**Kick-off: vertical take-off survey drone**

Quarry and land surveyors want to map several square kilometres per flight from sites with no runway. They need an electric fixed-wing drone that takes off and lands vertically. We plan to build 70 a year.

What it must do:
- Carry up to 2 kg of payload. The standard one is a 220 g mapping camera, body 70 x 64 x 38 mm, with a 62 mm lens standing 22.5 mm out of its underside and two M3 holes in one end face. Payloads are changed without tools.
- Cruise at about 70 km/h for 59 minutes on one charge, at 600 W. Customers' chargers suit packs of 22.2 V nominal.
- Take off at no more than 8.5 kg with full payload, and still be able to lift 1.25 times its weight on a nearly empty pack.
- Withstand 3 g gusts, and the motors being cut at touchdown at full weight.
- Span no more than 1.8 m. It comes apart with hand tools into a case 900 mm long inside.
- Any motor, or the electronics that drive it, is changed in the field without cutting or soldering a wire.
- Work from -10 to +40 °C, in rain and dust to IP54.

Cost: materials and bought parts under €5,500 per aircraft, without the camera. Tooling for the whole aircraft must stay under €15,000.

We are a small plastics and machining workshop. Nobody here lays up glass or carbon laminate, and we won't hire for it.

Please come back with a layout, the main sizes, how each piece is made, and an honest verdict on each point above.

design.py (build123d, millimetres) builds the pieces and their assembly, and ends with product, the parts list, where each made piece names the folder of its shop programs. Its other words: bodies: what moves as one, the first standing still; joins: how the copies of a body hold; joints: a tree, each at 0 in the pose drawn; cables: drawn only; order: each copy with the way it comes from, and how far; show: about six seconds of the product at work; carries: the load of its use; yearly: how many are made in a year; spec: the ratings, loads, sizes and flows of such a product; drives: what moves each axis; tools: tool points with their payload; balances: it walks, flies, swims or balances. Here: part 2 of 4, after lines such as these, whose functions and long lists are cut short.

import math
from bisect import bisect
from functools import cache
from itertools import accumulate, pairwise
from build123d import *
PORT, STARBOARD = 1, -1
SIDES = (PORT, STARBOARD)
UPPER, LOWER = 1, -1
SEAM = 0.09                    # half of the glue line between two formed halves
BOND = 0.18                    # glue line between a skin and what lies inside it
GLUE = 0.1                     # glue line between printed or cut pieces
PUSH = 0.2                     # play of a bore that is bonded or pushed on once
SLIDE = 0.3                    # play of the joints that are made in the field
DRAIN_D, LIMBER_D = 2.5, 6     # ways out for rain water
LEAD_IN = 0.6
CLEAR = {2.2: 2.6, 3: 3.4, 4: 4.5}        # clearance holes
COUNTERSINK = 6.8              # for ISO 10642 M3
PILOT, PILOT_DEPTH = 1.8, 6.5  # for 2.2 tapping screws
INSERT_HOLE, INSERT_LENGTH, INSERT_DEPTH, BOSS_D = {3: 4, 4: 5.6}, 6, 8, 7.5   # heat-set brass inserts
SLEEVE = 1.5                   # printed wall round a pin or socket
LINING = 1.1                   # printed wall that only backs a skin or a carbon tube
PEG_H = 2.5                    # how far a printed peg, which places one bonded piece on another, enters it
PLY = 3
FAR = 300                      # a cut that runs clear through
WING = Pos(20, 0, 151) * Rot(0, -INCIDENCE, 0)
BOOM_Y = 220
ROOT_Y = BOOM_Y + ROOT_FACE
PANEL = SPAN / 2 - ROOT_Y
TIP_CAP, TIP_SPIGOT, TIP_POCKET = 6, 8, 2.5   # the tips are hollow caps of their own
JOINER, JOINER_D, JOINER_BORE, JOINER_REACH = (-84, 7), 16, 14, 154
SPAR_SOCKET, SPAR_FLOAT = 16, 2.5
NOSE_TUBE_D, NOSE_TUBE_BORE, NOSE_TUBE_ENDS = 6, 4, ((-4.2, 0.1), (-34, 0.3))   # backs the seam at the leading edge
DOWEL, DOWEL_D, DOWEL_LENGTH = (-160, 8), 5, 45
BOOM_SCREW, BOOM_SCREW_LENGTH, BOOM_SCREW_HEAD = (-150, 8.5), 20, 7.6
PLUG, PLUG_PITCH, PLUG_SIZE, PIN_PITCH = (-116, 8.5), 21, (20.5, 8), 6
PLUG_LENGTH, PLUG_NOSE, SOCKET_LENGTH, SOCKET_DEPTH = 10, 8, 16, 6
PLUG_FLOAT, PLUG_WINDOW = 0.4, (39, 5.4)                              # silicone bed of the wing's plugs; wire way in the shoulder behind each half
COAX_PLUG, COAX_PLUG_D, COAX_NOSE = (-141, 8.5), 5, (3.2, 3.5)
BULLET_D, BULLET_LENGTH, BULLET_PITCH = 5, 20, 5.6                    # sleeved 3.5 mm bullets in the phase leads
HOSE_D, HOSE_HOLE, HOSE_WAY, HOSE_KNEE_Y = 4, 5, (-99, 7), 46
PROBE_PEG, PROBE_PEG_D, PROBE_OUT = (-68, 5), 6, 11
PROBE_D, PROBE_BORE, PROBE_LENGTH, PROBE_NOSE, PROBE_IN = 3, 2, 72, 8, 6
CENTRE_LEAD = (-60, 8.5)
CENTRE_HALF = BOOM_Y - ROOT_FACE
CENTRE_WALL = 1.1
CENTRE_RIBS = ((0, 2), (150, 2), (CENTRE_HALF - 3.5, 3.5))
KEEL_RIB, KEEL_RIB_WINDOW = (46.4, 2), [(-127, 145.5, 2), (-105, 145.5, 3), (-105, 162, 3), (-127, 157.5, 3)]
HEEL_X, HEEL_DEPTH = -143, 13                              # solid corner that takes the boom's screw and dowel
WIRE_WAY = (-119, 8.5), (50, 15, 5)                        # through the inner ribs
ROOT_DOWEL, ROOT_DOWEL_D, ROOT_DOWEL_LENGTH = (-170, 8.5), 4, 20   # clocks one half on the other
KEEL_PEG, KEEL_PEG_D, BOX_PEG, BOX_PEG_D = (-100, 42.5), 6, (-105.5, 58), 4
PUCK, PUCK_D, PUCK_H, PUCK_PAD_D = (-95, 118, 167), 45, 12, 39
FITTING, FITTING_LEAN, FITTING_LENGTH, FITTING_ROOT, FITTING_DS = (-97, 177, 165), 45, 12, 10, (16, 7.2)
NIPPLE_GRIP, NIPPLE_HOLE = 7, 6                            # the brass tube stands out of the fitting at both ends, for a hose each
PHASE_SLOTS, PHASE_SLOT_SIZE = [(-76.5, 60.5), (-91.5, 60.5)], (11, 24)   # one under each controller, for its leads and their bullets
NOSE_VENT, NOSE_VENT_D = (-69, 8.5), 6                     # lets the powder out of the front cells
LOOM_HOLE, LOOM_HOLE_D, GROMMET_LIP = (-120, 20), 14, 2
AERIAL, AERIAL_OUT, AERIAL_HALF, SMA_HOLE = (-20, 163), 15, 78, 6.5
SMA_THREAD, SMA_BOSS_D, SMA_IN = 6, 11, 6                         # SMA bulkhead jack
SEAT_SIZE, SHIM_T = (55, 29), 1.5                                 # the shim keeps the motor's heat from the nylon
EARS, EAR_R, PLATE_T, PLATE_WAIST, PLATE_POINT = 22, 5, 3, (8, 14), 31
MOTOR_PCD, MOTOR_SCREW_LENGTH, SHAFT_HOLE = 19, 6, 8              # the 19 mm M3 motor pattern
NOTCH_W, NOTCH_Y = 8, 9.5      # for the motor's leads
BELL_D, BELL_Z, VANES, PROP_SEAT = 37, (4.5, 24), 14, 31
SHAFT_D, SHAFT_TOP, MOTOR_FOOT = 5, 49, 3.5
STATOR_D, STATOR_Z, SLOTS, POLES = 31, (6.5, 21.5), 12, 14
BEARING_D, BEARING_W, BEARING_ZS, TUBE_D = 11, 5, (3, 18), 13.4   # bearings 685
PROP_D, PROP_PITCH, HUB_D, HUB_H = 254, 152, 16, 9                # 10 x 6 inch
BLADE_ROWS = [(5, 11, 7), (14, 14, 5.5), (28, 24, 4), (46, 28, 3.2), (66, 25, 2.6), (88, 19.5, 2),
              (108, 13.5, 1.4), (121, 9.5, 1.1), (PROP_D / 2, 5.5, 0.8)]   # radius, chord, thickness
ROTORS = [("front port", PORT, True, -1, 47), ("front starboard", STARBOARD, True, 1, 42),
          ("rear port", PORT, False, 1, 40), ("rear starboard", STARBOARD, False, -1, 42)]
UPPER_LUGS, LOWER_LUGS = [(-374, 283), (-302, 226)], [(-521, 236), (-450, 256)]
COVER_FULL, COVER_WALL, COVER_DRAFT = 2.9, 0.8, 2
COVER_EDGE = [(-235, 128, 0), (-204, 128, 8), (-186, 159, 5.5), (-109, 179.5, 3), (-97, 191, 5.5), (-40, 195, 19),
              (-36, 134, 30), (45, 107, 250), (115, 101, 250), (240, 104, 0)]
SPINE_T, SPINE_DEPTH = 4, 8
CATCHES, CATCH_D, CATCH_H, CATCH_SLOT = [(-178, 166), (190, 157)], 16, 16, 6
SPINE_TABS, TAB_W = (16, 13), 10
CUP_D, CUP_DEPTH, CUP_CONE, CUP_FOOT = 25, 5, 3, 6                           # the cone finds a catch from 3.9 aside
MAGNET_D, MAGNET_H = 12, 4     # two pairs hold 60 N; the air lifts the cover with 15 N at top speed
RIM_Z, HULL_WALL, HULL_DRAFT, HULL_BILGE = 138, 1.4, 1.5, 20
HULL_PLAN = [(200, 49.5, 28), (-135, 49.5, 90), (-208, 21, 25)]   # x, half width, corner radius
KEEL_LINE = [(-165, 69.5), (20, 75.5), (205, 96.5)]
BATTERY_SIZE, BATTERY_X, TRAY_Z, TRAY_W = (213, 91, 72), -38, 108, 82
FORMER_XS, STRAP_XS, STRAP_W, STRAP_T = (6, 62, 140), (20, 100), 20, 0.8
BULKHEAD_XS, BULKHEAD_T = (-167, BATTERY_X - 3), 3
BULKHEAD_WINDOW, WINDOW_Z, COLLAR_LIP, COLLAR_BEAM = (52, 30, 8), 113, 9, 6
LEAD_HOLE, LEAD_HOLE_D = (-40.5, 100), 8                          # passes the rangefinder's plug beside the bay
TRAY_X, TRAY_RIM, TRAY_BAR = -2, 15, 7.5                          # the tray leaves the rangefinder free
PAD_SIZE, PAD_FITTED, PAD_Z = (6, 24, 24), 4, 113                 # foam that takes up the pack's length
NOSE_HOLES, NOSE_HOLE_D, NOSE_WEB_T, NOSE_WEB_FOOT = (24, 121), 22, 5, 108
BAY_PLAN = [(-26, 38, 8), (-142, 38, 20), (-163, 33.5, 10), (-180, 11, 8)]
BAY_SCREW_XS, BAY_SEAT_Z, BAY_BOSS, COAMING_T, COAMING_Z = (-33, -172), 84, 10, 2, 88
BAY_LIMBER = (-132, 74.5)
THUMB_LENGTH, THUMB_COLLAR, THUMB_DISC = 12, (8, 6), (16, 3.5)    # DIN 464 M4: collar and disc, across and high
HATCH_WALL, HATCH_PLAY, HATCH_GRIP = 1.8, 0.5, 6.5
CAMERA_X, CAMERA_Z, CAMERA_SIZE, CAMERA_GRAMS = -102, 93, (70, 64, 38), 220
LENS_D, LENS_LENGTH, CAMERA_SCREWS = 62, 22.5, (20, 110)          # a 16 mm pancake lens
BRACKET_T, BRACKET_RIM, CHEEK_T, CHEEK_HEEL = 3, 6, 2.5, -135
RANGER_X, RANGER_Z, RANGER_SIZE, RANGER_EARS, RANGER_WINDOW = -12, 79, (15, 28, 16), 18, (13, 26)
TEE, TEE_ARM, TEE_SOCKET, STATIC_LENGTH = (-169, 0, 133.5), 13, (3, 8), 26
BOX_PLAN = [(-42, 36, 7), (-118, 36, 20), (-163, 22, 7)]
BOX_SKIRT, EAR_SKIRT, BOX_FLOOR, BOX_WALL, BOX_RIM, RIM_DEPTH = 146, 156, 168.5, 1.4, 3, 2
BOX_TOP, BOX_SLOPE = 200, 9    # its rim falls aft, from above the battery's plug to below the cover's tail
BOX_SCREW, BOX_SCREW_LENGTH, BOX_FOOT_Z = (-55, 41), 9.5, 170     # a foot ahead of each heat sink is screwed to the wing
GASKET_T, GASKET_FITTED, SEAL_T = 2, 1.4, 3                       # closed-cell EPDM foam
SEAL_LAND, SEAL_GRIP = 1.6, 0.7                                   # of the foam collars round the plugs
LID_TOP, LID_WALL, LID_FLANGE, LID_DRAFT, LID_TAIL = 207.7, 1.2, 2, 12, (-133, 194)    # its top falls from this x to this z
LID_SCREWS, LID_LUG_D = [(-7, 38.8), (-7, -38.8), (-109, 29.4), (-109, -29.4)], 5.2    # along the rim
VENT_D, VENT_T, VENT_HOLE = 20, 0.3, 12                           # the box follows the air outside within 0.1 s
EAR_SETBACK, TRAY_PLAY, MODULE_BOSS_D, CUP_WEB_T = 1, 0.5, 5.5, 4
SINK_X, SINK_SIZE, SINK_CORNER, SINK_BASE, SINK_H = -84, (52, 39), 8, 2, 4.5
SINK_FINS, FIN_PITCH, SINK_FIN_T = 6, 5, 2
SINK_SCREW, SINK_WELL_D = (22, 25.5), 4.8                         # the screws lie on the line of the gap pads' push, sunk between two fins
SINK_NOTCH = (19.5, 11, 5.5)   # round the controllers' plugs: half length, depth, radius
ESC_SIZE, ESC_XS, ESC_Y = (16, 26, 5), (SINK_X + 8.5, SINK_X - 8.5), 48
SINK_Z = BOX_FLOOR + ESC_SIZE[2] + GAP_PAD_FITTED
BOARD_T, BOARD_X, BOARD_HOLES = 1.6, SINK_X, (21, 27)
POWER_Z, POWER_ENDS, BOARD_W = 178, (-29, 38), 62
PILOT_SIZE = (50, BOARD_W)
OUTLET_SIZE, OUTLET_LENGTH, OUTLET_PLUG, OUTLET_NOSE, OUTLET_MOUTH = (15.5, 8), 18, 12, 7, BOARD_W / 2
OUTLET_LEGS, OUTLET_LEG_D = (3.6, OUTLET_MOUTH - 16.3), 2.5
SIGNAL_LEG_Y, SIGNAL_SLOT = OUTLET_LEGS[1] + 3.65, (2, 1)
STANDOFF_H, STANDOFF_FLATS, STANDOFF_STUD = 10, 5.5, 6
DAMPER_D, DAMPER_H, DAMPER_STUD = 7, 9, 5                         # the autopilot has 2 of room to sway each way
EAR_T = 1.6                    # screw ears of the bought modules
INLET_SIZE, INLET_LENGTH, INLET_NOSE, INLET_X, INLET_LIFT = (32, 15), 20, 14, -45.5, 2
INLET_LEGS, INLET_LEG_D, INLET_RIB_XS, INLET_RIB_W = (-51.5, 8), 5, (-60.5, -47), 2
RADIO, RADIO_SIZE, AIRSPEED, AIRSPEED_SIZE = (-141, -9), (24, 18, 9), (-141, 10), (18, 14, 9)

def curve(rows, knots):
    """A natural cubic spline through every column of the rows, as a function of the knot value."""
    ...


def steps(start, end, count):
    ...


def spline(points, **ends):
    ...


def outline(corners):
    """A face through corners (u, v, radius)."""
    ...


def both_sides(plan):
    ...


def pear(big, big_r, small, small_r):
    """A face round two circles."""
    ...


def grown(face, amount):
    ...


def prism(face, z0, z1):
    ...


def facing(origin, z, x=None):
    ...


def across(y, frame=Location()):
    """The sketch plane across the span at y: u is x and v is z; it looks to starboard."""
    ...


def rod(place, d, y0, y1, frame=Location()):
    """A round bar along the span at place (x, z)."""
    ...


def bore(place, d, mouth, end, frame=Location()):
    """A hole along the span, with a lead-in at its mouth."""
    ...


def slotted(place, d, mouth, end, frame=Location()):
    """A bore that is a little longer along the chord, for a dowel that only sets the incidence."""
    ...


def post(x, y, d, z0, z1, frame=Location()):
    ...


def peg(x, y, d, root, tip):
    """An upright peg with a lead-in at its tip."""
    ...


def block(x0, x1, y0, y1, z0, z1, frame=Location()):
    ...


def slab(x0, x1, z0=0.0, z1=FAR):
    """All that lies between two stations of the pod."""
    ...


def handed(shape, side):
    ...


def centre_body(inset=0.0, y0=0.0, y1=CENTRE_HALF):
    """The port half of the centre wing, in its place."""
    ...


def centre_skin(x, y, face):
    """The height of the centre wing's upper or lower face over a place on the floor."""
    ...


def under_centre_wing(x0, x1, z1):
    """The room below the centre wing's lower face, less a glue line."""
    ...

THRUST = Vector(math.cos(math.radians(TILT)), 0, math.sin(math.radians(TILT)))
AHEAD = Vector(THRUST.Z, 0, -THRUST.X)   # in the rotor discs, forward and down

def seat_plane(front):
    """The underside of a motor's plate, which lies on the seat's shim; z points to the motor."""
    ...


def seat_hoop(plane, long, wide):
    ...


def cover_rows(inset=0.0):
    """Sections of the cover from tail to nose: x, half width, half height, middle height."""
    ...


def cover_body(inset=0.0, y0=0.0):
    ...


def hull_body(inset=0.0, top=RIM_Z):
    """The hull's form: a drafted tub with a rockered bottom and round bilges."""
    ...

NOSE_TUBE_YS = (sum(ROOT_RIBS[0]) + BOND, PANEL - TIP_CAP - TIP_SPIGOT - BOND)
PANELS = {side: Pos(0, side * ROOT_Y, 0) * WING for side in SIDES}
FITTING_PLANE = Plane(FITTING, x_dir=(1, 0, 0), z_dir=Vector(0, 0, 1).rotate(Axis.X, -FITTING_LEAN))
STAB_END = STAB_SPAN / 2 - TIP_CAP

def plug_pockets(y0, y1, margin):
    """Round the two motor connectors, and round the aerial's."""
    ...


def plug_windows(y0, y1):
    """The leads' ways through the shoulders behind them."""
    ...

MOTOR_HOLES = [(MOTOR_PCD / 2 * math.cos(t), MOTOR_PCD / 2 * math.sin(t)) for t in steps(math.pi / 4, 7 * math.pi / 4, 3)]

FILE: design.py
def make_motor_plate():
    """Four M3 on the motor's 19 mm circle, countersunk from below; the notch takes its leads."""
    (x, y), tip = PLATE_WAIST, PLATE_POINT
    with BuildPart() as plate:
        with BuildSketch():
            add(outline([(tip, 0, EAR_R), (x, y, 4), (-x, y, 4), (-tip, 0, EAR_R), (-x, -y, 4), (-NOTCH_W / 2, -y, 1), (-NOTCH_W / 2, -NOTCH_Y, 1),
                         (NOTCH_W / 2, -NOTCH_Y, 1), (NOTCH_W / 2, -y, 1), (x, -y, 4)]))
            Circle(SHAFT_HOLE / 2, mode=Mode.SUBTRACT)
            with Locations((-EARS, 0), (EARS, 0)):
                Circle(CLEAR[3] / 2, mode=Mode.SUBTRACT)
        extrude(amount=PLATE_T)
        with Locations(*(Pos(*hole) * Rot(180, 0, 0) for hole in MOTOR_HOLES)):
            CounterSinkHole(CLEAR[3] / 2, COUNTERSINK / 2, counter_sink_angle=90)
    return plate.part


def make_seat_shim():
    """Covers the seat and its well; the notch lies under the plate's."""
    with BuildPart() as shim:
        with BuildSketch():
            add(Face(seat_hoop(Plane.XY, *SEAT_SIZE)))
            with Locations((0, -NOTCH_Y + LEAD_IN)):
                Rectangle(NOTCH_W + 1, SEAT_SIZE[1], align=(Align.CENTER, Align.MAX), mode=Mode.SUBTRACT)
            with Locations((-EARS, 0), (EARS, 0)):
                Circle(CLEAR[3] / 2, mode=Mode.SUBTRACT)
        extrude(amount=SHIM_T)
    return shim.part


# ======== Body: all as in the aircraft

NIPPLE_LENGTH = FITTING_LENGTH + 2 * NIPPLE_GRIP
PLUG_FACE = CENTRE_HALF + SOCKET_DEPTH - SOCKET_LENGTH     # where the boom's sockets, which stand into the wing, meet its plugs


def phase_slots(side):
    long, wide = PHASE_SLOT_SIZE
    return [Pos(x, side * y) * both_sides([(way * long / 2, wide / 2, 2) for way in (1, -1)]) for x, y in PHASE_SLOTS]


def make_centre_wing(side):
    end, back, dowel_end = CENTRE_HALF, PLUG_FACE - PLUG_LENGTH, ROOT_DOWEL_LENGTH / 2 + SLIDE
    root, middle, outer = CENTRE_RIBS
    with BuildPart() as wing:
        add(centre_body())
        if side == PORT:
            add(post(*PUCK[:2], PUCK_PAD_D, PUCK[2] - PUCK_H, PUCK[2]))
        add([centre_body(CENTRE_WALL, sum(root), middle[0]), centre_body(CENTRE_WALL, sum(middle), outer[0])], mode=Mode.SUBTRACT)
        add(centre_body(CENTRE_WALL / 2, end - HEEL_DEPTH, end - 1) & WING * slab(-FAR, HEEL_X, -FAR))
        add(centre_body(CENTRE_WALL / 2) & post(*BOX_SCREW, MODULE_BOSS_D, BOX_FOOT_Z - BOX_SCREW_LENGTH - 2, BOX_FOOT_Z))
        add([rod(JOINER, JOINER_D + 2 * LINING, 0, end, WING), rod(ROOT_DOWEL, ROOT_DOWEL_D + 2 * SLEEVE, 0, dowel_end + SLEEVE, WING),
             *plug_pockets(back - SLEEVE, end, PLUG_FLOAT + SLEEVE)])
        with BuildSketch(across(-1, WING)):
            with Locations(WIRE_WAY[0]):
                RectangleRounded(*WIRE_WAY[1])
        extrude(amount=-sum(middle) - 2, mode=Mode.SUBTRACT)
        add(centre_body(CENTRE_WALL / 2, KEEL_RIB[0], sum(KEEL_RIB)).cut(Plane.XZ.location * prism(outline(KEEL_RIB_WINDOW), -FAR, FAR)))
        add([bore(JOINER, JOINER_D + SLIDE, end, end / 2, WING), bore(JOINER, JOINER_D + SLIDE, 0, end / 2, WING),
             bore(ROOT_DOWEL, ROOT_DOWEL_D + GLUE, 0, dowel_end, WING), slotted(DOWEL, DOWEL_D + SLIDE, end, end - HEEL_DEPTH + 1, WING),
             rod(BOOM_SCREW, INSERT_HOLE[4], end - INSERT_DEPTH, end, WING), rod(NOSE_VENT, NOSE_VENT_D, -1, sum(middle) + 1, WING),
             *plug_pockets(back, end, PLUG_FLOAT), *plug_windows(back - SLEEVE - GLUE, back)], mode=Mode.SUBTRACT)
        with BuildSketch(across(end, WING)):
            with Locations(PLUG):
                Rectangle(*(size + 2 * (PLUG_FLOAT + LEAD_IN) for size in (PLUG_PITCH + PLUG_SIZE[0], PLUG_SIZE[1])))
        extrude(amount=LEAD_IN, taper=45, mode=Mode.SUBTRACT)
        with BuildSketch(Plane.XY.offset(BOX_FLOOR)):
            add(phase_slots(PORT))
            with Locations(BOX_PEG):
                Circle((BOX_PEG_D + PUSH) / 2)
            if side == PORT:
                with Locations(PUCK[:2]):
                    Circle(LOOM_HOLE_D / 2)
        extrude(amount=-7.5, mode=Mode.SUBTRACT)
        add([post(*LOOM_HOLE, LOOM_HOLE_D, RIM_Z, BOX_FLOOR), post(*KEEL_PEG, KEEL_PEG_D + PUSH, RIM_Z, BOX_SKIRT),
             post(*BOX_SCREW, PILOT, BOX_FOOT_Z - BOX_SCREW_LENGTH - 0.8, BOX_FOOT_Z)], mode=Mode.SUBTRACT)
        if side == PORT:
            add(post(0, 0, NIPPLE_HOLE, -NIPPLE_GRIP, 5, FITTING_PLANE.location), mode=Mode.SUBTRACT)
    return handed(wing.part, side)


def make_hose_fitting():
    """Takes the nipple, and the sensor's hose on the nipple's inner end, before it is bonded on the wing."""
    with BuildPart() as fitting:
        add(Solid.make_cone(*(d / 2 for d in FITTING_DS), FITTING_LENGTH + FITTING_ROOT, FITTING_PLANE.offset(-FITTING_ROOT)))
        split(bisect_by=Plane.XY.offset(FITTING[2] - 6))
        add(Pos(0, 0, GLUE) * centre_body(), mode=Mode.SUBTRACT)
        add([post(0, 0, d, -FITTING_ROOT - 2, high, FITTING_PLANE.location) for d, high in ((NIPPLE_HOLE, 0), (PROBE_D + PUSH, FITTING_LENGTH))],
            mode=Mode.SUBTRACT)
    return fitting.part


def cover_edge():
    """All that is trimmed off the cover, as a face in x and z."""
    return outline([*COVER_EDGE, (COVER_EDGE[-1][0], 0, 0), (COVER_EDGE[0][0], 0, 0)])


@cache
def make_cover(side=PORT):
    if side == STARBOARD:
        return handed(make_cover(), side)
    with BuildPart() as cover:
        add(cover_body(0, SEAM))
        add(cover_body(COVER_WALL, -0.5), mode=Mode.SUBTRACT)
        with BuildSketch(Plane.XZ):
            add(cover_edge())
        extrude(amount=FAR, both=True, mode=Mode.SUBTRACT)
    return cover.part


def make_cover_spine():
    # Cut flat, x forward and y up; it backs the cover's seam and carries the two catches
    def crown(inset):
        return [(x, mid + high) for x, _, high, mid in cover_rows(inset)[4:-4]]

    with BuildPart() as spine:
        with BuildSketch():
            with BuildLine():
                back, belly = Spline(crown(COVER_WALL + BOND)), Spline(crown(COVER_WALL + SPINE_DEPTH))
                Line(back @ 0, belly @ 0)
                Line(back @ 1, belly @ 1)
            make_face()
            for (x, z), high in zip(CATCHES, SPINE_TABS):
                with Locations((x, z + CATCH_H - CATCH_SLOT)):
                    Rectangle(TAB_W, high, align=(Align.CENTER, Align.MIN))
        extrude(amount=SPINE_T)
    return spine.part


def make_catch():
    # Has a magnet in its sole; it slides along a tab of the spine and is bonded with the cover in place
    with BuildPart() as catch:
        Cylinder(CATCH_D / 2, CATCH_H, align=(Align.CENTER, Align.CENTER, Align.MIN))
        chamfer(catch.edges().sort_by(Axis.Z)[0], LEAD_IN)
        add(post(0, 0, MAGNET_D + PUSH, 0, MAGNET_H), mode=Mode.SUBTRACT)
        add(block(-CATCH_D, CATCH_D, -SPINE_T / 2 - GLUE, SPINE_T / 2 + GLUE, CATCH_H - CATCH_SLOT, CATCH_H), mode=Mode.SUBTRACT)
    return catch.part


def catch_cup(x, z):
    """Takes a catch that stands at z, and the magnet under it."""
    seat, magnet = CATCH_D / 2 + SLIDE, (MAGNET_D + PUSH) / 2
    return Pos(x, 0, z) * turned((0, -CUP_FOOT), (magnet + SLEEVE, -CUP_FOOT), (CUP_D / 2, CUP_DEPTH - CUP_CONE), (CUP_D / 2, CUP_DEPTH),
                                 (seat + CUP_CONE, CUP_DEPTH), (seat, CUP_DEPTH - CUP_CONE), (seat, 0), (magnet, 0), (magnet, -MAGNET_H), (0, -MAGNET_H))


RANGER_SEAT = RANGER_Z + RANGER_SIZE[2] / 2
BATTERY_STOP = BATTERY_X + BATTERY_SIZE[0] + PAD_FITTED
KEEL_CURVE = curve(KEEL_LINE, [x for x, _ in KEEL_LINE])


def bay_outline(margin=0.0):
    return grown(both_sides(BAY_PLAN), margin)


def hull_openings():
    # The payload bay and the rangefinder's window
    return [bay_outline(), both_sides([(RANGER_X + way * RANGER_WINDOW[0] / 2, RANGER_WINDOW[1] / 2, 4) for way in (1, -1)])]


def limber(x):
    """The notch that lets water pass under a bulkhead at x."""
    return Solid.make_cylinder(LIMBER_D / 2, BULKHEAD_T + 2, Plane((x - 1, 0, KEEL_CURVE(x)[1] + HULL_WALL), z_dir=(1, 0, 0)))


def static_port(side):
    """On the hull's flank, looking out; its axis runs back to the tee."""
    (x0, y0, _), (x1, y1, _) = HULL_PLAN[1:]
    out = Vector(y1 - y0, side * (x0 - x1)).normalized()
    reach = (Vector(x0, side * y0) - Vector(TEE)).dot(out) - (RIM_Z - TEE[2]) * math.tan(math.radians(HULL_DRAFT))
    return Plane(Vector(TEE) + out * reach, z_dir=out)


STATIC_PORTS = [static_port(side) for side in SIDES]


def make_hull():
    with BuildPart() as hull:
        add(hull_body())
        add(hull_body(HULL_WALL, RIM_Z + 1), mode=Mode.SUBTRACT)
        with BuildSketch():
            add(hull_openings())
        extrude(amount=CAMERA_Z, mode=Mode.SUBTRACT)
        add([post(0, 0, PROBE_D + PUSH, -2 * HULL_WALL, 1, port.location) for port in STATIC_PORTS], mode=Mode.SUBTRACT)
    return hull.part


def make_keel_frame():
    """The collar between hull and centre wing, with the two bulkheads of the payload bay and the coaming that stiffens its opening."""
    inside, (rear, front) = hull_body(HULL_WALL + BOND, RIM_Z + 2), BULKHEAD_XS
    with BuildPart() as frame:
        with BuildSketch(Plane.XY.offset(RIM_Z + BOND)):
            add(both_sides(HULL_PLAN))
        extrude(amount=20)
        add(inside & slab(-FAR, BATTERY_X, RIM_Z - COLLAR_LIP, RIM_Z + 1))
        add(WING * block(-260, 0, -55, 55, -60, 40).cut(WING.inverse() * under_centre_wing(-250, -10, -60)), mode=Mode.SUBTRACT)
        add(slab(front, FAR), mode=Mode.SUBTRACT)
        add(hull_body(2 * HULL_WALL + BOND, RIM_Z + 25) & slab(-FAR, front - COLLAR_BEAM), mode=Mode.SUBTRACT)
        # Pegs, coaming and bulkheads, with the seats of hatch and rangefinder
        for side in SIDES:
            x, y = KEEL_PEG
            add([peg(x, side * y, KEEL_PEG_D, RIM_Z, centre_skin(x, y, LOWER) + PEG_H),
                 inside & block(x - KEEL_PEG_D, x + KEEL_PEG_D, side * (y - KEEL_PEG_D / 2 - 1), side * FAR, RIM_Z - COLLAR_LIP, RIM_Z + 1)])
        add(inside & prism(bay_outline(COAMING_T), 0, COAMING_Z))
        add(prism(bay_outline(), 0, COAMING_Z), mode=Mode.SUBTRACT)
        add([inside & slab(x, x + BULKHEAD_T, 0, RIM_Z + 1) for x in BULKHEAD_XS])
        with BuildSketch(Plane.YZ.offset(rear - 1)):
            with Locations((0, WINDOW_Z)):
                RectangleRounded(*BULKHEAD_WINDOW)
        extrude(amount=front - rear + BULKHEAD_T + 2, mode=Mode.SUBTRACT)
        add(Solid.make_cylinder(LEAD_HOLE_D / 2, BULKHEAD_T, Plane((front, *LEAD_HOLE), z_dir=(1, 0, 0))), mode=Mode.SUBTRACT)
        for x, ends in zip(BAY_SCREW_XS, ((front, BAY_PLAN[0][0] + COAMING_T), (BAY_PLAN[-1][0] - COAMING_T, rear))):
            add(block(*ends, -BAY_BOSS / 2, BAY_BOSS / 2, BAY_SEAT_Z, BAY_SEAT_Z + BAY_BOSS))
            add(post(x, 0, INSERT_HOLE[4], BAY_SEAT_Z, BAY_SEAT_Z + INSERT_DEPTH), mode=Mode.SUBTRACT)
        add([prism(bay_outline(), 0, BAY_SEAT_Z), rod(BAY_LIMBER, LIMBER_D, -FAR, FAR),
             block(BAY_PLAN[-1][0] - 2 * COAMING_T, rear, -LIMBER_D / 2, LIMBER_D / 2, 0, BAY_SEAT_Z)], mode=Mode.SUBTRACT)
        for y in (RANGER_EARS, -RANGER_EARS):
            low, r = RANGER_SEAT - PILOT_DEPTH - 1, MODULE_BOSS_D / 2
            add([post(RANGER_X, y, 2 * r, low, RANGER_SEAT), block(BAY_PLAN[0][0] + 1, RANGER_X, y - r, y + r, low, RANGER_SEAT)])
            add(post(RANGER_X, y, PILOT, RANGER_SEAT - PILOT_DEPTH, RANGER_SEAT), mode=Mode.SUBTRACT)
        # The static tee: an arm for each port's tube, and a socket in which the hose is bonded
        arms, stem = [Plane(TEE, z_dir=port.z_dir).location for port in STATIC_PORTS], Plane(TEE, z_dir=(1, 0, 0)).location
        add([post(0, 0, HOSE_D + 2 * SLEEVE, -TEE_SOCKET[0], TEE_SOCKET[1], stem), *(post(0, 0, PROBE_D + 2 * SLEEVE, 1, TEE_ARM, arm) for arm in arms)])
        add([post(0, 0, HOSE_D + PUSH, *TEE_SOCKET, stem), post(0, 0, PROBE_BORE + PUSH, -SLEEVE, TEE_SOCKET[1], stem)], mode=Mode.SUBTRACT)
        for arm, port in zip(arms, STATIC_PORTS):
            add([post(0, 0, PROBE_BORE, 0, TEE_ARM, arm), post(0, 0, PROBE_D + PUSH, -STATIC_LENGTH, 0, port.location)], mode=Mode.SUBTRACT)
    return frame.part


def make_former(x):
    # Cut flat, x across the hull and y up; it carries the battery tray
    cut = Plane.YZ.offset(x + PLY)
    inside = cut.to_local_coords(section(hull_body(HULL_WALL + BOND), cut).face())
    with BuildPart() as former:
        with BuildSketch():
            add(inside)
            with Locations((0, TRAY_Z - PLY)):
                Rectangle(FAR, FAR, align=(Align.CENTER, Align.MIN), mode=Mode.SUBTRACT)
            with Locations((0, KEEL_CURVE(x + PLY)[1] + HULL_WALL)):
                Circle(LIMBER_D / 2, mode=Mode.SUBTRACT)
        extrude(amount=PLY)
    return former.part


def make_tray():
    # Cut flat, from its rear edge to the battery's front
    length = BATTERY_X + BATTERY_SIZE[0] - TRAY_X
    with BuildPart() as tray:
        with BuildSketch():
            RectangleRounded(length, TRAY_W, 8, align=(Align.MIN, Align.CENTER))
            for a, b in pairwise(FORMER_XS):
                with Locations(((a + b + PLY) / 2 - TRAY_X, 0)):
                    RectangleRounded(b - a - PLY - 2 * TRAY_BAR, TRAY_W - 2 * TRAY_RIM, 10, mode=Mode.SUBTRACT)
        extrude(amount=PLY)
    return tray.part


def make_nose_block():
    # The battery's front stop, with a post for the cover's front catch
    (x, top), stop = CATCHES[1], BATTERY_STOP
    with BuildPart() as nose:
        add(hull_body(HULL_WALL + BOND) & slab(stop, stop + BULKHEAD_T, 0, RIM_Z))
        with BuildSketch(Plane.YZ.offset(stop)):
            with Locations(*((side * NOSE_HOLES[0], NOSE_HOLES[1]) for side in SIDES)):
                Circle(NOSE_HOLE_D / 2)
        extrude(amount=BULKHEAD_T, mode=Mode.SUBTRACT)
        with BuildSketch(Plane.XZ):
            Polygon((stop + 1, NOSE_WEB_FOOT), (x + 3, RIM_Z - 4), (x + 3, top - CUP_FOOT + 1), (x - 6, top - CUP_FOOT + 1), (stop + 1, RIM_Z), align=None)
        extrude(amount=NOSE_WEB_T / 2, both=True)
        add(catch_cup(x, top))
        add(limber(stop), mode=Mode.SUBTRACT)
    return nose.part

def make_payload_carrier():
    # The hatch that closes the bay, with the camera's bracket between two cheeks that carry the full payload
    wall, half, (reach, z) = CAMERA_X + CAMERA_SIZE[0] / 2, BAY_PLAN[0][1] - HATCH_PLAY, CAMERA_SCREWS
    with BuildPart() as carrier:
        add(prism(bay_outline(-HATCH_PLAY), 0, BAY_SEAT_Z))
        add(hull_body(HATCH_WALL) & prism(bay_outline(-HATCH_PLAY - HATCH_WALL), 0, BAY_SEAT_Z), mode=Mode.SUBTRACT)
        with BuildSketch(Plane.XZ):
            Polygon((CHEEK_HEEL, 0), (wall + BRACKET_T, 0), (wall + BRACKET_T, z + BRACKET_RIM), (wall, z + BRACKET_RIM), (CHEEK_HEEL, BAY_SEAT_Z), align=None)
        cheeks = extrude(amount=half, both=True, mode=Mode.PRIVATE)
        add(cheeks.cut(block(CHEEK_HEEL, wall, CHEEK_T - half, half - CHEEK_T, 0, FAR)))
        add([post(x, 0, BAY_BOSS + 2, 0, BAY_SEAT_Z) for x in BAY_SCREW_XS])
        add(hull_body(), mode=Mode.INTERSECT)
        add(post(CAMERA_X, 0, LENS_D + 2 * HATCH_PLAY, 0, BAY_SEAT_Z), mode=Mode.SUBTRACT)
        for x in BAY_SCREW_XS:
            add([post(x, 0, CLEAR[4], 0, BAY_SEAT_Z), post(x, 0, THUMB_COLLAR[0] + 2 * SLIDE, 0, BAY_SEAT_Z - HATCH_GRIP)], mode=Mode.SUBTRACT)
        with BuildSketch(Plane.YZ.offset(wall)):
            with Locations((reach, z), (-reach, z)):
                Circle(CLEAR[3] / 2)
        extrude(amount=BRACKET_T, mode=Mode.SUBTRACT)
    return carrier.part


BOX_HALF = BOX_PLAN[0][1]
BOARD_POSTS = [(BOARD_X + i * BOARD_HOLES[0], j * BOARD_HOLES[1]) for i in (1, -1) for j in SIDES]
SINK_SCREWS = [(SINK_X + i * SINK_SCREW[0], side * (BOX_HALF + PUSH + SINK_SCREW[1])) for side in SIDES for i in (1, -1)]
MODULE_SCREWS = [(x + i * (size[0] / 2 + 3), y) for (x, y), size in ((RADIO, RADIO_SIZE), (AIRSPEED, AIRSPEED_SIZE)) for i in (1, -1)]


def sink_outline():
    (long, wide), c = SINK_SIZE, SINK_CORNER
    return outline([(-long / 2, 0, 1), (long / 2, 0, 1), (long / 2, wide - c, 2), (long / 2 - c, wide, 2), (c - long / 2, wide, 2), (-long / 2, wide - c, 2)])


ESC_BAY = (ESC_XS[1] - ESC_SIZE[0] / 2 - TRAY_PLAY, ESC_XS[0] + ESC_SIZE[0] / 2 + TRAY_PLAY)
INLET_Z, OUTLET_Z = POWER_Z + BOARD_T + INLET_LIFT + INLET_SIZE[1] / 2, POWER_Z - OUTLET_SIZE[1] / 2
OUTLET_PAIR = (ESC_XS[0] - ESC_XS[1] + OUTLET_SIZE[0], OUTLET_SIZE[1])   # over two plugs side by side
OUTLET_WALLS = [facing((SINK_X, side * BOX_HALF, OUTLET_Z), (0, -side, 0), (side, 0, 0)) for side in SIDES]
RIM = Pos(BOX_PLAN[0][0], 0, BOX_TOP) * Rot(0, -BOX_SLOPE, 0)


def box_outline(inset=0.0):
    return grown(both_sides(BOX_PLAN), -inset)


def rim_outline(inset=0.0):
    """The same on the sloping rim, from its front edge."""
    return grown(both_sides([((x - BOX_PLAN[0][0]) / math.cos(math.radians(BOX_SLOPE)), y, r) for x, y, r in BOX_PLAN]), -inset)


def over_rim(height):
    return RIM * slab(-FAR, FAR, height)


def lid_lugs():
    """Each from its screw in to the box's wall."""
    return [pear((x, y), LID_LUG_D / 2, (x, y - math.copysign(BOX_RIM, y)), LID_LUG_D / 2) for x, y in LID_SCREWS]


def keyed(size, inset=0.0):
    """The section of a plug's shell: two corners at one end are cut off, so that it mates one way only."""
    a, b, cut = size[0] / 2, size[1] / 2, size[1] / 4
    return grown(both_sides([(a, b - cut, 0), (a - cut, b, 0), (-a, b, cut)]), -inset)


def make_avionics_box():
    """Saddles the centre wing; an ear on each side, open at its end, holds two motor controllers under a heat sink."""
    low, floor, (cup_x, cup_z), (notch, notch_depth, _) = BOX_SKIRT, BOX_FLOOR, CATCHES[0], SINK_NOTCH
    ears = [Pos(SINK_X, 0) * Rot(0, 0, turn) * Pos(0, BOX_HALF - EAR_SETBACK) * sink_outline() for turn in (0, 180)]
    feet = [pear((BOX_SCREW[0], side * BOX_SCREW[1]), MODULE_BOSS_D / 2, (BOX_SCREW[0] - 3, side * BOX_HALF), MODULE_BOSS_D / 2) for side in SIDES]
    with BuildPart() as box:
        add(prism(box_outline(), low, BOX_TOP + 1))
        add(over_rim(0), mode=Mode.SUBTRACT)
        add([*(prism(ear, EAR_SKIRT, SINK_Z) for ear in ears), *(prism(foot, EAR_SKIRT, BOX_FOOT_Z) for foot in feet)])
        # The lugs rise past the rim, so that the hood stops on them with its gasket squeezed
        add([RIM * prism(lug, GASKET_FITTED - PILOT_DEPTH - 1, 0) for lug in lid_lugs()] + [post(x, y, LID_LUG_D, 0, GASKET_FITTED, RIM) for x, y in LID_SCREWS])
        add([prism(box_outline(BOX_WALL), low, floor - BOX_WALL), prism(box_outline(BOX_WALL), floor, FAR).cut(over_rim(-RIM_DEPTH))], mode=Mode.SUBTRACT)
        add(prism(box_outline(BOX_RIM), floor, FAR), mode=Mode.SUBTRACT)
        # Posts, pockets, plug windows and cable ways, and the cup for the cover's rear catch
        add([post(x, y, BOSS_D, floor - 1, POWER_Z) for x, y in BOARD_POSTS])
        add([post(x, y, MODULE_BOSS_D, floor - 7.5, floor) for x, y in MODULE_SCREWS])
        add([block(cup_x - CUP_FOOT, BOX_PLAN[-1][0] + 1, -CUP_WEB_T / 2, CUP_WEB_T / 2, low, cup_z - CUP_FOOT + 1), catch_cup(cup_x, cup_z)])
        for side in SIDES:
            add([block(*ESC_BAY, side * BOX_HALF, side * FAR, floor, POWER_Z), *(prism(slot, low, floor) for slot in phase_slots(side)),
                 block(SINK_X - notch, SINK_X + notch, side * BOX_HALF, side * (BOX_HALF + notch_depth / 2), low, POWER_Z),
                 post(LOOM_HOLE[0], side * LOOM_HOLE[1], LOOM_HOLE_D, low, floor), post(BOX_SCREW[0], side * BOX_SCREW[1], CLEAR[2.2], low, BOX_FOOT_Z)], mode=Mode.SUBTRACT)
        for place, size in ((facing((BOX_PLAN[0][0], 0, INLET_Z), (-1, 0, 0), (0, 1, 0)), INLET_SIZE), *((wall, OUTLET_PAIR) for wall in OUTLET_WALLS)):
            with BuildSketch(Plane(place)):
                RectangleRounded(*(side + 2 * LEAD_IN for side in size), 1)
            extrude(amount=BOX_RIM, mode=Mode.SUBTRACT)
        add(WING * slab(-FAR, 0, -FAR, CENTRE_LEAD[1]), mode=Mode.SUBTRACT)
        add([Pos(0, 0, GLUE) * handed(centre_body(), side) for side in SIDES], mode=Mode.SUBTRACT)
        add([peg(BOX_PEG[0], side * BOX_PEG[1], BOX_PEG_D, floor, centre_skin(*BOX_PEG, UPPER) - PEG_H) for side in SIDES])
        add([post(x, y, INSERT_HOLE[3], POWER_Z - INSERT_DEPTH + 0.5, POWER_Z) for x, y in BOARD_POSTS], mode=Mode.SUBTRACT)
        add([post(x, y, PILOT, top - PILOT_DEPTH, top, frame) for places, top, frame in (
            (LID_SCREWS, GASKET_FITTED, RIM), (SINK_SCREWS, SINK_Z, Location()), (MODULE_SCREWS, floor, Location())) for x, y in places], mode=Mode.SUBTRACT)
    return box.part


def hood_body(inset=0.0):
    """Stands on the gasket; its leaning walls and falling tail keep it clear of the cover."""
    (crest, tail_z), front, rear = LID_TAIL, BOX_PLAN[0][0] + 5, BOX_PLAN[-1][0]
    with BuildPart() as hood:
        with BuildSketch(Plane(RIM).offset(GASKET_FITTED)):
            add(rim_outline(inset))
        extrude(amount=LID_TOP - POWER_Z - 8, taper=LID_DRAFT)
        with BuildSketch(Plane.XZ):
            add(grown(outline([(front, BOX_FLOOR, 0), (front, LID_TOP, 0), (crest, LID_TOP, 10), (rear, tail_z, 0), (rear - 5, BOX_FLOOR, 0)]), -inset))
        extrude(amount=FAR, both=True, mode=Mode.INTERSECT)
    return hood.part


def make_box_lid():
    # The hood over the boards, with a breathing hole under the vent
    with BuildPart() as lid:
        add(hood_body())
        add(hood_body(LID_WALL), mode=Mode.SUBTRACT)
        with BuildSketch(Plane(RIM).offset(GASKET_FITTED)):
            add([rim_outline(), *lid_lugs()])
            add(rim_outline(BOX_RIM), mode=Mode.SUBTRACT)
            with Locations(*LID_SCREWS):
                Circle(CLEAR[2.2] / 2, mode=Mode.SUBTRACT)
        extrude(amount=LID_FLANGE)
        add(post(BOARD_X, 0, VENT_HOLE, LID_TOP - 2 * LID_WALL, LID_TOP), mode=Mode.SUBTRACT)
    return lid.part


def make_lid_gasket():
    # Drawn at its free thickness
    with BuildPart() as gasket:
        with BuildSketch():
            add(rim_outline())
            add(rim_outline(BOX_RIM), mode=Mode.SUBTRACT)
        extrude(amount=GASKET_T)
    return gasket.part


def make_inlet_seal():
    # A collar on the box's front, through which the battery's plug is pushed
    with BuildPart() as seal:
        with BuildSketch():
            RectangleRounded(*(size + 2 * (SEAL_LAND + LEAD_IN) for size in INLET_SIZE), SEAL_LAND)
            add(keyed(INLET_SIZE, SEAL_GRIP), mode=Mode.SUBTRACT)
        extrude(amount=SEAL_T)
    return seal.part


def make_lead_seal():
    # A collar on the box's side, through which the plugs of two controllers are pushed
    with BuildPart() as seal:
        with BuildSketch():
            RectangleRounded(*(size + 2 * (SEAL_LAND + LEAD_IN) for size in OUTLET_PAIR), SEAL_LAND)
            add([Pos(x - SINK_X, 0) * keyed(OUTLET_SIZE, SEAL_GRIP) for x in ESC_XS], mode=Mode.SUBTRACT)
        extrude(amount=SEAL_T)
    return seal.part


SINK_FIN_YS = [SINK_SIZE[1] - SINK_FIN_T / 2 - k * FIN_PITCH for k in range(SINK_FINS)]


def make_heat_sink():
    """Origin under the middle of its inner edge; y outboard. The fins run with the air."""
    screws = [(way * SINK_SCREW[0], SINK_SCREW[1]) for way in (1, -1)]
    with BuildPart() as sink:
        with BuildSketch():
            add(sink_outline())
            RectangleRounded(*(2 * size for size in SINK_NOTCH[:2]), SINK_NOTCH[2], mode=Mode.SUBTRACT)
            with Locations(*screws):
                Circle(CLEAR[2.2] / 2, mode=Mode.SUBTRACT)
        extrude(amount=SINK_H)
        with BuildSketch(Plane.XY.offset(SINK_BASE)):
            Rectangle(2 * SINK_SIZE[0], 3 * SINK_SIZE[1])
            with Locations(*((0, y) for y in SINK_FIN_YS)):
                Rectangle(2 * SINK_SIZE[0], SINK_FIN_T, mode=Mode.SUBTRACT)
            with Locations(*screws):
                Circle(SINK_WELL_D / 2)
        extrude(amount=SINK_H, mode=Mode.SUBTRACT)
    return sink.part


BOARD_SCREWS = [(x - BOARD_X, y) for x, y in BOARD_POSTS]
BOARD_HOLE = 3.2


def make_power_board():
    with BuildPart() as board:
        with BuildSketch():
            add(both_sides([(x, BOARD_W / 2, 3) for x in POWER_ENDS]))
            with Locations(*BOARD_SCREWS):
                Circle(BOARD_HOLE / 2, mode=Mode.SUBTRACT)
            with Locations(*((INLET_LEGS[0] - BOARD_X, side * INLET_LEGS[1]) for side in SIDES)):
                Circle(INLET_LEG_D / 2 + GLUE, mode=Mode.SUBTRACT)
            with Locations(*((x - BOARD_X, 0) for x in ESC_XS)), GridLocations(2 * OUTLET_LEGS[0], 2 * OUTLET_LEGS[1], 2, 2):
                Circle(OUTLET_LEG_D / 2 + GLUE, mode=Mode.SUBTRACT)
            with Locations(*((x - BOARD_X, side * SIGNAL_LEG_Y) for x in ESC_XS for side in SIDES)):
                SlotOverall(*SIGNAL_SLOT, mode=Mode.SUBTRACT)
        extrude(amount=BOARD_T)
    return board.part


def make_autopilot_board():
    with BuildPart() as board:
        with BuildSketch():
            RectangleRounded(*PILOT_SIZE, 3)
            with Locations(*BOARD_SCREWS):
                Circle(BOARD_HOLE / 2, mode=Mode.SUBTRACT)
        extrude(amount=BOARD_T)
    return board.part



def turned(*corners):
    """A round part from its half section (radius, z)."""
    with BuildPart() as part:
        with BuildSketch(Plane.XZ):
            Polygon(*corners, align=None)
        revolve(axis=Axis.Z)
    return part.part


def ring(inside, outside, z0, z1):
    return turned((inside / 2, z0), (outside / 2, z0), (outside / 2, z1), (inside / 2, z1))


SCREW_HEADS = {("ISO7380", 3): (5.7, 1.65, 2), ("ISO4762", 3): (5.5, 3, 2.5), ("ISO4762", 4): (7, 4, 3),
               ("TAPPING", 2.2): (4.2, 1.8, 0), ("ISO10642", 3): (6.7, -1.86, 2)}   # across, high, key


def make_screw(kind, d, length):
    across_head, high, key = SCREW_HEADS[kind, d]
    r, top = across_head / 2, max(high, 0)
    with BuildPart() as screw:
        with BuildSketch(Plane.XZ):
            with BuildLine():
                Polyline((0, top), (0, -length), (0.38 * d, -length), (d / 2, 0.12 * d - length), (d / 2, min(high, 0)), (r, 0))
                if kind == "ISO10642":
                    Line((r, 0), (0, 0))
                elif kind == "ISO4762":
                    Polyline((r, 0), (r, top - 0.3), (r - 0.3, top), (0, top))
                else:
                    rim, flat = (0.15 * top, 0.45 * r) if kind == "ISO7380" else (0.5 * top, 0.55 * r)
                    Line((r, 0), (r, rim))
                    RadiusArc((r, rim), (flat, top), -r)
                    Line((flat, top), (0, top))
            make_face()
        revolve(axis=Axis.Z)
        with BuildSketch(Plane.XY.offset(top)):
            if key:
                RegularPolygon(key / 2, 6, major_radius=False)
            else:
                Rectangle(r, 0.2 * d)
                Rectangle(0.2 * d, r)
        extrude(amount=-0.33 * d, mode=Mode.SUBTRACT)
    return screw.part


LOCK_NUTS = {3: (5.5, 2.4, 4), 5: (8, 4.7, 6.2)}   # ISO 7040: across flats, hexagon, whole height


def make_lock_nut(d):
    flats, hexagon, high = LOCK_NUTS[d]
    with BuildPart() as nut:
        with BuildSketch():
            RegularPolygon(flats / 2, 6, major_radius=False)
        extrude(amount=hexagon)
        add(Solid.make_cone(0.47 * flats, 0.4 * flats, high - hexagon, Plane.XY.offset(hexagon)))
        add(post(0, 0, d, 0, high), mode=Mode.SUBTRACT)
    return nut.part


def make_dowel(d, length):
    r, c = d / 2, d / 10
    return turned((0, 0), (r - c, 0), (r, c), (r, length - c), (r - c, length), (0, length))


def make_thumb_screw():
    (collar, collar_h), (disc, disc_h) = THUMB_COLLAR, THUMB_DISC
    top = collar_h + disc_h
    return turned((0, -THUMB_LENGTH), (1.5, -THUMB_LENGTH), (2, 0.5 - THUMB_LENGTH), (2, 0), (collar / 2, 0), (collar / 2, collar_h), (disc / 2 - 0.4, collar_h),
                  (disc / 2, collar_h + 0.4), (disc / 2, top - 0.4), (disc / 2 - 0.4, top), (0, top))


def make_standoff():
    with BuildPart() as standoff:
        with BuildSketch():
            RegularPolygon(STANDOFF_FLATS / 2, 6, major_radius=False)
        extrude(amount=STANDOFF_H)
        add(post(0, 0, 3, -STANDOFF_STUD, 0))
        add(post(0, 0, 3, STANDOFF_H - STANDOFF_STUD, STANDOFF_H), mode=Mode.SUBTRACT)
    return standoff.part


def make_grommet():
    """Its skin is pierced for the leads and closes round them; origin on the box's floor."""
    r, lip, under = LOOM_HOLE_D / 2, LOOM_HOLE_D / 2 + GROMMET_LIP, -BOX_WALL
    return turned((0, 0.6), (0, 0), (r - 1, 0), (r - 1, under - 1.5), (lip - 1, under - 1.5), (lip, under), (r, under), (r, 0), (lip, 0), (lip - 1, 1.5),
                  (r - 1, 1.5), (r - 1, 0.6))


def make_motor_base():
    """Foot and bearing tube; origin on the mounting face, leads toward -y."""
    foot, top = MOTOR_FOOT, BEARING_ZS[1] + BEARING_W
    with BuildPart() as base:
        add(turned((5, 0), (12.5, 0), (12.5, foot - 1), (11.5, foot), (TUBE_D / 2, foot), (TUBE_D / 2, top), (BEARING_D / 2, top),
                   (BEARING_D / 2, BEARING_ZS[1]), (4.6, BEARING_ZS[1]), (4.6, BEARING_ZS[0] + BEARING_W), (BEARING_D / 2, BEARING_ZS[0] + BEARING_W),
                   (BEARING_D / 2, 0.5)))
        add([post(x, y, 3, 0, foot) for x, y in MOTOR_HOLES], mode=Mode.SUBTRACT)
        add(block(-NOTCH_W / 2, NOTCH_W / 2, -NOTCH_Y, -BELL_D, 0, foot), mode=Mode.SUBTRACT)
    return base.part


TOOTH_W, YOKE_D = 2, 17


def make_motor_stator():
    with BuildPart() as stator:
        with BuildSketch(Plane.XY.offset(STATOR_Z[0])):
            Circle(STATOR_D / 2)
            Circle(STATOR_D / 2 - 1, mode=Mode.SUBTRACT)
            with PolarLocations(STATOR_D / 2, SLOTS, 180 / SLOTS):
                Rectangle(4, 1.4, mode=Mode.SUBTRACT)
            Circle(YOKE_D / 2)
            with PolarLocations((STATOR_D + YOKE_D) / 4 - 0.4, SLOTS):
                Rectangle((STATOR_D - YOKE_D) / 2, TOOTH_W)
            Circle(TUBE_D / 2, mode=Mode.SUBTRACT)
        extrude(amount=STATOR_Z[1] - STATOR_Z[0])
    return stator.part


def make_motor_winding():
    """Twelve coils and the ring of links under them."""
    low, high = STATOR_Z
    with BuildPart() as coil:
        with BuildSketch(Plane.YZ.offset(YOKE_D / 2 + 0.2)):
            with Locations((0, (low + high) / 2)):
                RectangleRounded(4.4, high - low + 4.4, 2)
                Rectangle(TOOTH_W, high - low, mode=Mode.SUBTRACT)
        extrude(amount=5.5)
    with BuildPart() as winding:
        add(ring(TUBE_D + 0.6, YOKE_D + 2, low - 1.8, low - 0.6))
        with PolarLocations(0, SLOTS):
            add(coil.part)
    return winding.part


def make_motor_bell():
    """Steel flux ring and the vaned cap that pumps air through the winding."""
    low, high = BELL_Z
    with BuildPart() as bell:
        with BuildSketch(Plane.XZ):
            Polygon((7, high + 1.5), (BELL_D / 2 - 1.3, high + 0.6), (BELL_D / 2 - 1.3, high - 1), (BELL_D / 2 - 0.1, high - 1), (BELL_D / 2 - 0.1, high + 2.6),
                    (BELL_D / 2 - 3.5, PROP_SEAT - 1), (7, PROP_SEAT - 1), align=None)
        vane = extrude(amount=0.65, both=True, mode=Mode.PRIVATE)
        add([ring(BELL_D - 2.4, BELL_D, low, high), ring(SHAFT_D, HUB_D, high + 0.5, PROP_SEAT),
             ring(SHAFT_D, 6.8, BEARING_ZS[1] + BEARING_W + GLUE, high + 1)])
        with PolarLocations(0, VANES):
            add(vane)
    return bell.part


def make_motor_magnets():
    """Fourteen poles in their cage."""
    low, high = STATOR_Z
    with BuildPart() as magnets:
        with BuildSketch(Plane.XY.offset(low - 0.5)):
            Circle(BELL_D / 2 - 1.2)
            Circle(STATOR_D / 2 + 0.3, mode=Mode.SUBTRACT)
            with PolarLocations(STATOR_D / 2 + 1, POLES):
                Rectangle(4, 1.2, mode=Mode.SUBTRACT)
        extrude(amount=high - low + 1)
        add(ring(STATOR_D + 1.6, BELL_D - 2.4, high + 0.5, high + 1.2))
    return magnets.part


def make_motor_shaft():
    """With the collar under the lower bearing, which takes the pull of a front propeller."""
    r, collar = SHAFT_D / 2, BEARING_ZS[0] - GLUE
    return turned((0, 0.5), (3.4, 0.5), (3.4, collar), (r, collar), (r, SHAFT_TOP - 0.6), (r - 0.6, SHAFT_TOP), (0, SHAFT_TOP))


def make_motor_bearing():
    """Shielded 685."""
    a, b, w = SHAFT_D / 2 + 0.02, BEARING_D / 2, BEARING_W
    return turned((a, 0), (3.4, 0), (3.4, 0.3), (4.7, 0.3), (4.7, 0), (b, 0), (b, w), (4.7, w), (4.7, w - 0.3), (3.4, w - 0.3), (3.4, w), (a, w))


@cache
def make_propeller(hand=1):
    """Thrust along +z when it turns anticlockwise (hand 1); origin in the middle of the hub."""
    if hand < 0:
        return make_propeller().mirror(Plane.XZ)
    rows, wires = curve(BLADE_ROWS, [row[0] for row in BLADE_ROWS]), []
    for r in steps(BLADE_ROWS[0][0], BLADE_ROWS[-1][0], 14):
        _, chord, thick = rows(r)
        twist = math.atan(PROP_PITCH / (math.tau * r)) * (1 - math.exp(-(r / 21) ** 2))
        plane = Plane((r, -0.03 * r * (r / PROP_D * 2) ** 3, 0), x_dir=(0, math.cos(twist), math.sin(twist)), z_dir=(1, 0, 0))
        points = [(chord * (0.5 * math.cos(t) - 0.06 * min(r / 30, 1)),
                   thick / 2 * math.sin(t) * (1 + 0.45 * math.cos(t)) + 0.03 * chord * math.sin(t) ** 2) for t in steps(0, math.tau, 16)[:-1]]
        wires.append(Wire([spline([plane.from_local_coords(p) for p in points], periodic=True)]))
    blade = Solid.make_loft(wires)
    with BuildPart() as propeller:
        Cylinder(HUB_D / 2, HUB_H)
        add([blade, blade.rotate(Axis.Z, 180)])
        Hole((SHAFT_D + GLUE) / 2)
    return propeller.part


def make_pack(size, radius, upright=Axis.Z):
    """A plain housing with round edges, standing on z = 0."""
    with BuildPart() as pack:
        Box(*size, align=(Align.CENTER, Align.CENTER, Align.MIN))
        fillet(pack.edges().filter_by(upright) if upright else pack.edges(), radius)
    return pack.part


def make_strap():
    """Round the battery and its tray; origin on the tray's top."""
    _, wide, high = BATTERY_SIZE
    loop = outline([(wide / 2, high, 5), (-wide / 2, high, 5), (-wide / 2, 2, 5), (-TRAY_W / 2 - 0.6, -PLY, 1), (TRAY_W / 2 + 0.6, -PLY, 1), (wide / 2, 2, 5)])
    with BuildPart() as strap:
        with BuildSketch(Plane.YZ):
            offset(loop, STRAP_T)
            add(loop, mode=Mode.SUBTRACT)
        extrude(amount=STRAP_W)
    return strap.part


def make_plug(size, length, nose):
    """The half of a keyed pair that enters the other: its body lies below the mating face, z = 0, and its nose above."""
    with BuildPart() as plug:
        add([prism(keyed(size), -length, 0), prism(keyed(size, 1), 0, nose)])
        chamfer(plug.edges().group_by(Axis.Z)[-1], LEAD_IN / 2)
    return plug.part


def make_socket(size, length, nose, *legs):
    """The shrouded half, above the mating face, with what it stands on."""
    with BuildPart() as socket:
        add([prism(keyed(size), 0, length), *legs])
        add(prism(keyed(size, 1 - GLUE), 0, nose + PUSH), mode=Mode.SUBTRACT)
    return socket.part


def make_battery_socket():
    """Lies with y up and z aft; its legs go down through the power board."""
    sole = -INLET_SIZE[1] / 2
    legs = [rod((side * INLET_LEGS[1], INLET_X - INLET_LEGS[0]), INLET_LEG_D, sole - INLET_LIFT - BOARD_T - 1, sole) for side in SIDES]
    ribs = [block(-INLET_LEGS[1] - 3, INLET_LEGS[1] + 3, sole - INLET_LIFT, sole, INLET_X - x - INLET_RIB_W / 2, INLET_X - x + INLET_RIB_W / 2) for x in INLET_RIB_XS]
    return make_socket(INLET_SIZE, INLET_LENGTH, INLET_NOSE, *legs, *ribs)


def make_controller_socket():
    """Hangs under the power board, with y up and z inboard; its signal pin and two anchor tabs are left out"""
    top = OUTLET_SIZE[1] / 2
    legs = [rod((side * OUTLET_LEGS[0], OUTLET_MOUTH - OUTLET_LEGS[1]), OUTLET_LEG_D, top, top + BOARD_T + 1) for side in SIDES]
    return make_socket(OUTLET_SIZE, OUTLET_LENGTH, OUTLET_NOSE, *legs)


def make_coax_connector(male):
    """z runs outboard from the wing's end face."""
    r, (nose_d, nose), back = COAX_PLUG_D / 2, COAX_NOSE, PLUG_FACE - PLUG_LENGTH - CENTRE_HALF
    if male:
        return turned((0, back), (r, back), (r, 0), (nose_d / 2, 0), (nose_d / 2, nose - 0.4), (nose_d / 2 - 0.4, nose), (0, nose))
    mouth = nose_d / 2 + GLUE
    return turned((mouth + PLUG_FLOAT, 0), (r, 0), (r, SOCKET_DEPTH), (0, SOCKET_DEPTH), (0, nose + PUSH), (mouth, nose + PUSH), (mouth, 1))


def make_bullets():
    # Plug and socket are drawn mated, as one
    r, end = BULLET_D / 2, BULLET_LENGTH / 2
    return turned((0, -end), (r - 1, -end), (r, 2 - end), (r, end - 2), (r - 1, end), (0, end))


def make_module(size):
    """A small housed unit with a screw ear at each end of x."""
    with BuildPart() as module:
        add(make_pack(size, 1.5))
        with BuildSketch():
            SlotCenterToCenter(size[0] + 6, 5.4)
            with Locations((size[0] / 2 + 3, 0), (-size[0] / 2 - 3, 0)):
                Circle(CLEAR[2.2] / 2, mode=Mode.SUBTRACT)
        extrude(amount=EAR_T)
    return module.part


def make_rangefinder():
    """Origin at its middle, under the screw ears; it looks along -z."""
    deep, wide, high = RANGER_SIZE
    with BuildPart() as ranger:
        Box(deep, wide, high)
        with BuildSketch():
            SlotCenterToCenter(2 * RANGER_EARS, 6, 90)
            with Locations((0, RANGER_EARS), (0, -RANGER_EARS)):
                Circle(CLEAR[2.2] / 2, mode=Mode.SUBTRACT)
        extrude(amount=EAR_T)
        add([post(0, side * 6, 10, -high / 2 - 2, 0) for side in SIDES])
    return ranger.part


def make_camera():
    """Origin under the middle of its body; the lens looks down."""
    reach, z = CAMERA_SCREWS
    with BuildPart() as camera:
        add(make_pack(CAMERA_SIZE, 4))
        add(turned((0, 0), (LENS_D / 2, 0), (LENS_D / 2, -LENS_LENGTH), (LENS_D / 2 - 6, -LENS_LENGTH), (9, 3 - LENS_LENGTH), (0, 2.5 - LENS_LENGTH)))
        with BuildSketch(Plane.YZ.offset(CAMERA_SIZE[0] / 2)):
            with Locations((reach, z - CAMERA_Z), (-reach, z - CAMERA_Z)):
                Circle(1.5)
        extrude(amount=-7, mode=Mode.SUBTRACT)
    return camera.part


def make_damper():
    """A bobbin of silicone gel with an M3 stud below and an M3 thread above."""
    r = DAMPER_D / 2
    return turned((0, -DAMPER_STUD), (1.5, -DAMPER_STUD), (1.5, 0), (r, 0), (r, 2), (r - 0.8, DAMPER_H / 2), (r, DAMPER_H - 2), (r, DAMPER_H),
                  (1.5, DAMPER_H), (1.5, DAMPER_H - DAMPER_STUD), (0, DAMPER_H - DAMPER_STUD))


def make_puck():
    with BuildPart() as puck:
        with BuildSketch(Plane.XZ):
            with BuildLine():
                crown = TangentArc((0, PUCK_H), (PUCK_D / 2, PUCK_H - 3), tangent=(1, 0))
                Polyline(crown @ 1, (PUCK_D / 2, 1), (PUCK_D / 2 - 1, 0), (0, 0), crown @ 0)
            make_face()
            fillet(vertices().sort_by_distance((PUCK_D / 2, PUCK_H - 3, 0))[0], 2)
        revolve(axis=Axis.Z)
    return puck.part


def make_aerial_jack():
    """SMA bulkhead jack; z runs inboard from the boom's face."""
    return turned((0, -SMA_IN), (SMA_HOLE / 2 - GLUE, -SMA_IN), (SMA_HOLE / 2 - GLUE, 0), (4.5, 0),
                  (4.5, 1.5), (SMA_THREAD / 2, 1.5), (SMA_THREAD / 2, 6.5), (0, 6.5))


def make_aerial():
    """A dipole along x on its coupling nut; same origin as the jack."""
    with BuildPart() as aerial:
        with BuildSketch(Plane.XY.offset(AERIAL_OUT)):
            half = [(-AERIAL_HALF, 1.6, 0.8), (12 - AERIAL_HALF, 1.6, 0), (14 - AERIAL_HALF, 0.75, 0), (-13, 0.75, 0), (-9, 2.6, 0)]
            add(outline([(-AERIAL_HALF, 0, 0), *half, *((-x, y, r) for x, y, r in reversed(half)), (AERIAL_HALF, 0, 0)]))
        revolve(axis=Axis((0, 0, AERIAL_OUT), (1, 0, 0)))
        add(post(0, 0, 9, 1.5, AERIAL_OUT - 1.5))
        add(post(0, 0, SMA_THREAD, 1.5, 7), mode=Mode.SUBTRACT)
    return aerial.part


# ======== Where the copies lie. Of a pair, copy 1 is the port one; rotor parts are numbered as in ROTORS

def on_span(place, y, way, frame=WING):
    """At place (x, z) and y, with z along the span."""
    return frame * facing((place[0], y, place[1]), (0, way, 0), (1, 0, 0))


def rotor_seat(side, front):
    """On the seat's face, turned so that the motor's leads come out inboard."""
    return Pos(0, side * BOOM_Y, 0) * seat_plane(front).location * Rot(0, 0, 0 if (side == PORT) == front else 180)


DOWN, FORWARD = Rot(180, 0, 0), Rot(0, 90, 0)
BOOMS = {side: Pos(0, side * BOOM_Y, 0) for side in SIDES}
SEATS = [rotor_seat(side, front) for _, side, front, _, _ in ROTORS]
MOTORS = [seat * Pos(0, 0, PLATE_T) for seat in SEATS]
PROPS = [facing((motor * Pos(0, 0, PROP_SEAT + HUB_H / 2)).position, THRUST, AHEAD) * Rot(0, 0, rotor[4]) for motor, rotor in zip(MOTORS, ROTORS)]
AERIALS = [on_span(AERIAL, side * CENTRE_HALF, -side, Location()) for side in SIDES]
LUGS = [(side, lug) for side in SIDES for lug in UPPER_LUGS + LOWER_LUGS]
HOLDER = PANELS[PORT] * Pos(PROBE_PEG[0], PANEL, PROBE_PEG[1])
INLET = facing((INLET_X, 0, INLET_Z), (-1, 0, 0), (0, -1, 0))
PILOT_Z = POWER_Z + BOARD_T + STANDOFF_H + DAMPER_H
SINKS = [Pos(SINK_X, side * (BOX_HALF + PUSH), SINK_Z) * Rot(0, 0, 90 - 90 * side) for side in SIDES]
CONTROLLERS = [Pos(x, side * (ESC_Y + ESC_SIZE[1] / 2), BOX_FLOOR) for x in ESC_XS for side in SIDES]
OUTLETS = [facing((x, side * OUTLET_MOUTH, OUTLET_Z), (0, -side, 0), (side, 0, 0)) for x in ESC_XS for side in SIDES]
# The front motor's connector and the rear one's are turned end for end
BOOM_PLUGS = [on_span((PLUG[0] + way * PLUG_PITCH / 2, PLUG[1]), side * PLUG_FACE, side) * Rot(0, 0, 90 - 90 * way) for way in (1, -1) for side in SIDES]
PHASES = (-1, 0, 1)
RANGER = Pos(RANGER_X, 0, RANGER_SEAT)
BAY_SCREWS = [Pos(x, 0, BAY_SEAT_Z) * DOWN for x in BAY_SCREW_XS]
JOINER_HALF, SPAR_LENGTH, STAB_SPAR_HALF = ROOT_Y + JOINER_REACH, PANEL - TIP_CAP - SLEEVE - SPAR_FLOAT, STAB_END - SPAR_FLOAT
NOSE_TUBE_RUN = [Vector(x, y, z) for (x, z), y in zip(NOSE_TUBE_ENDS, NOSE_TUBE_YS)]
NOSE_TUBE_LENGTH = math.floor((NOSE_TUBE_RUN[1] - NOSE_TUBE_RUN[0]).length) - 1
STAB_NOSE_HALF = STAB_END - TIP_SPIGOT - 0.5


def contact(front, k):
    """The place on the wing of a motor's phase k in its boom connector."""
    way = 1 if front else -1
    return PLUG[0] + way * (PLUG_PITCH / 2 - k * PIN_PITCH), PLUG[1]
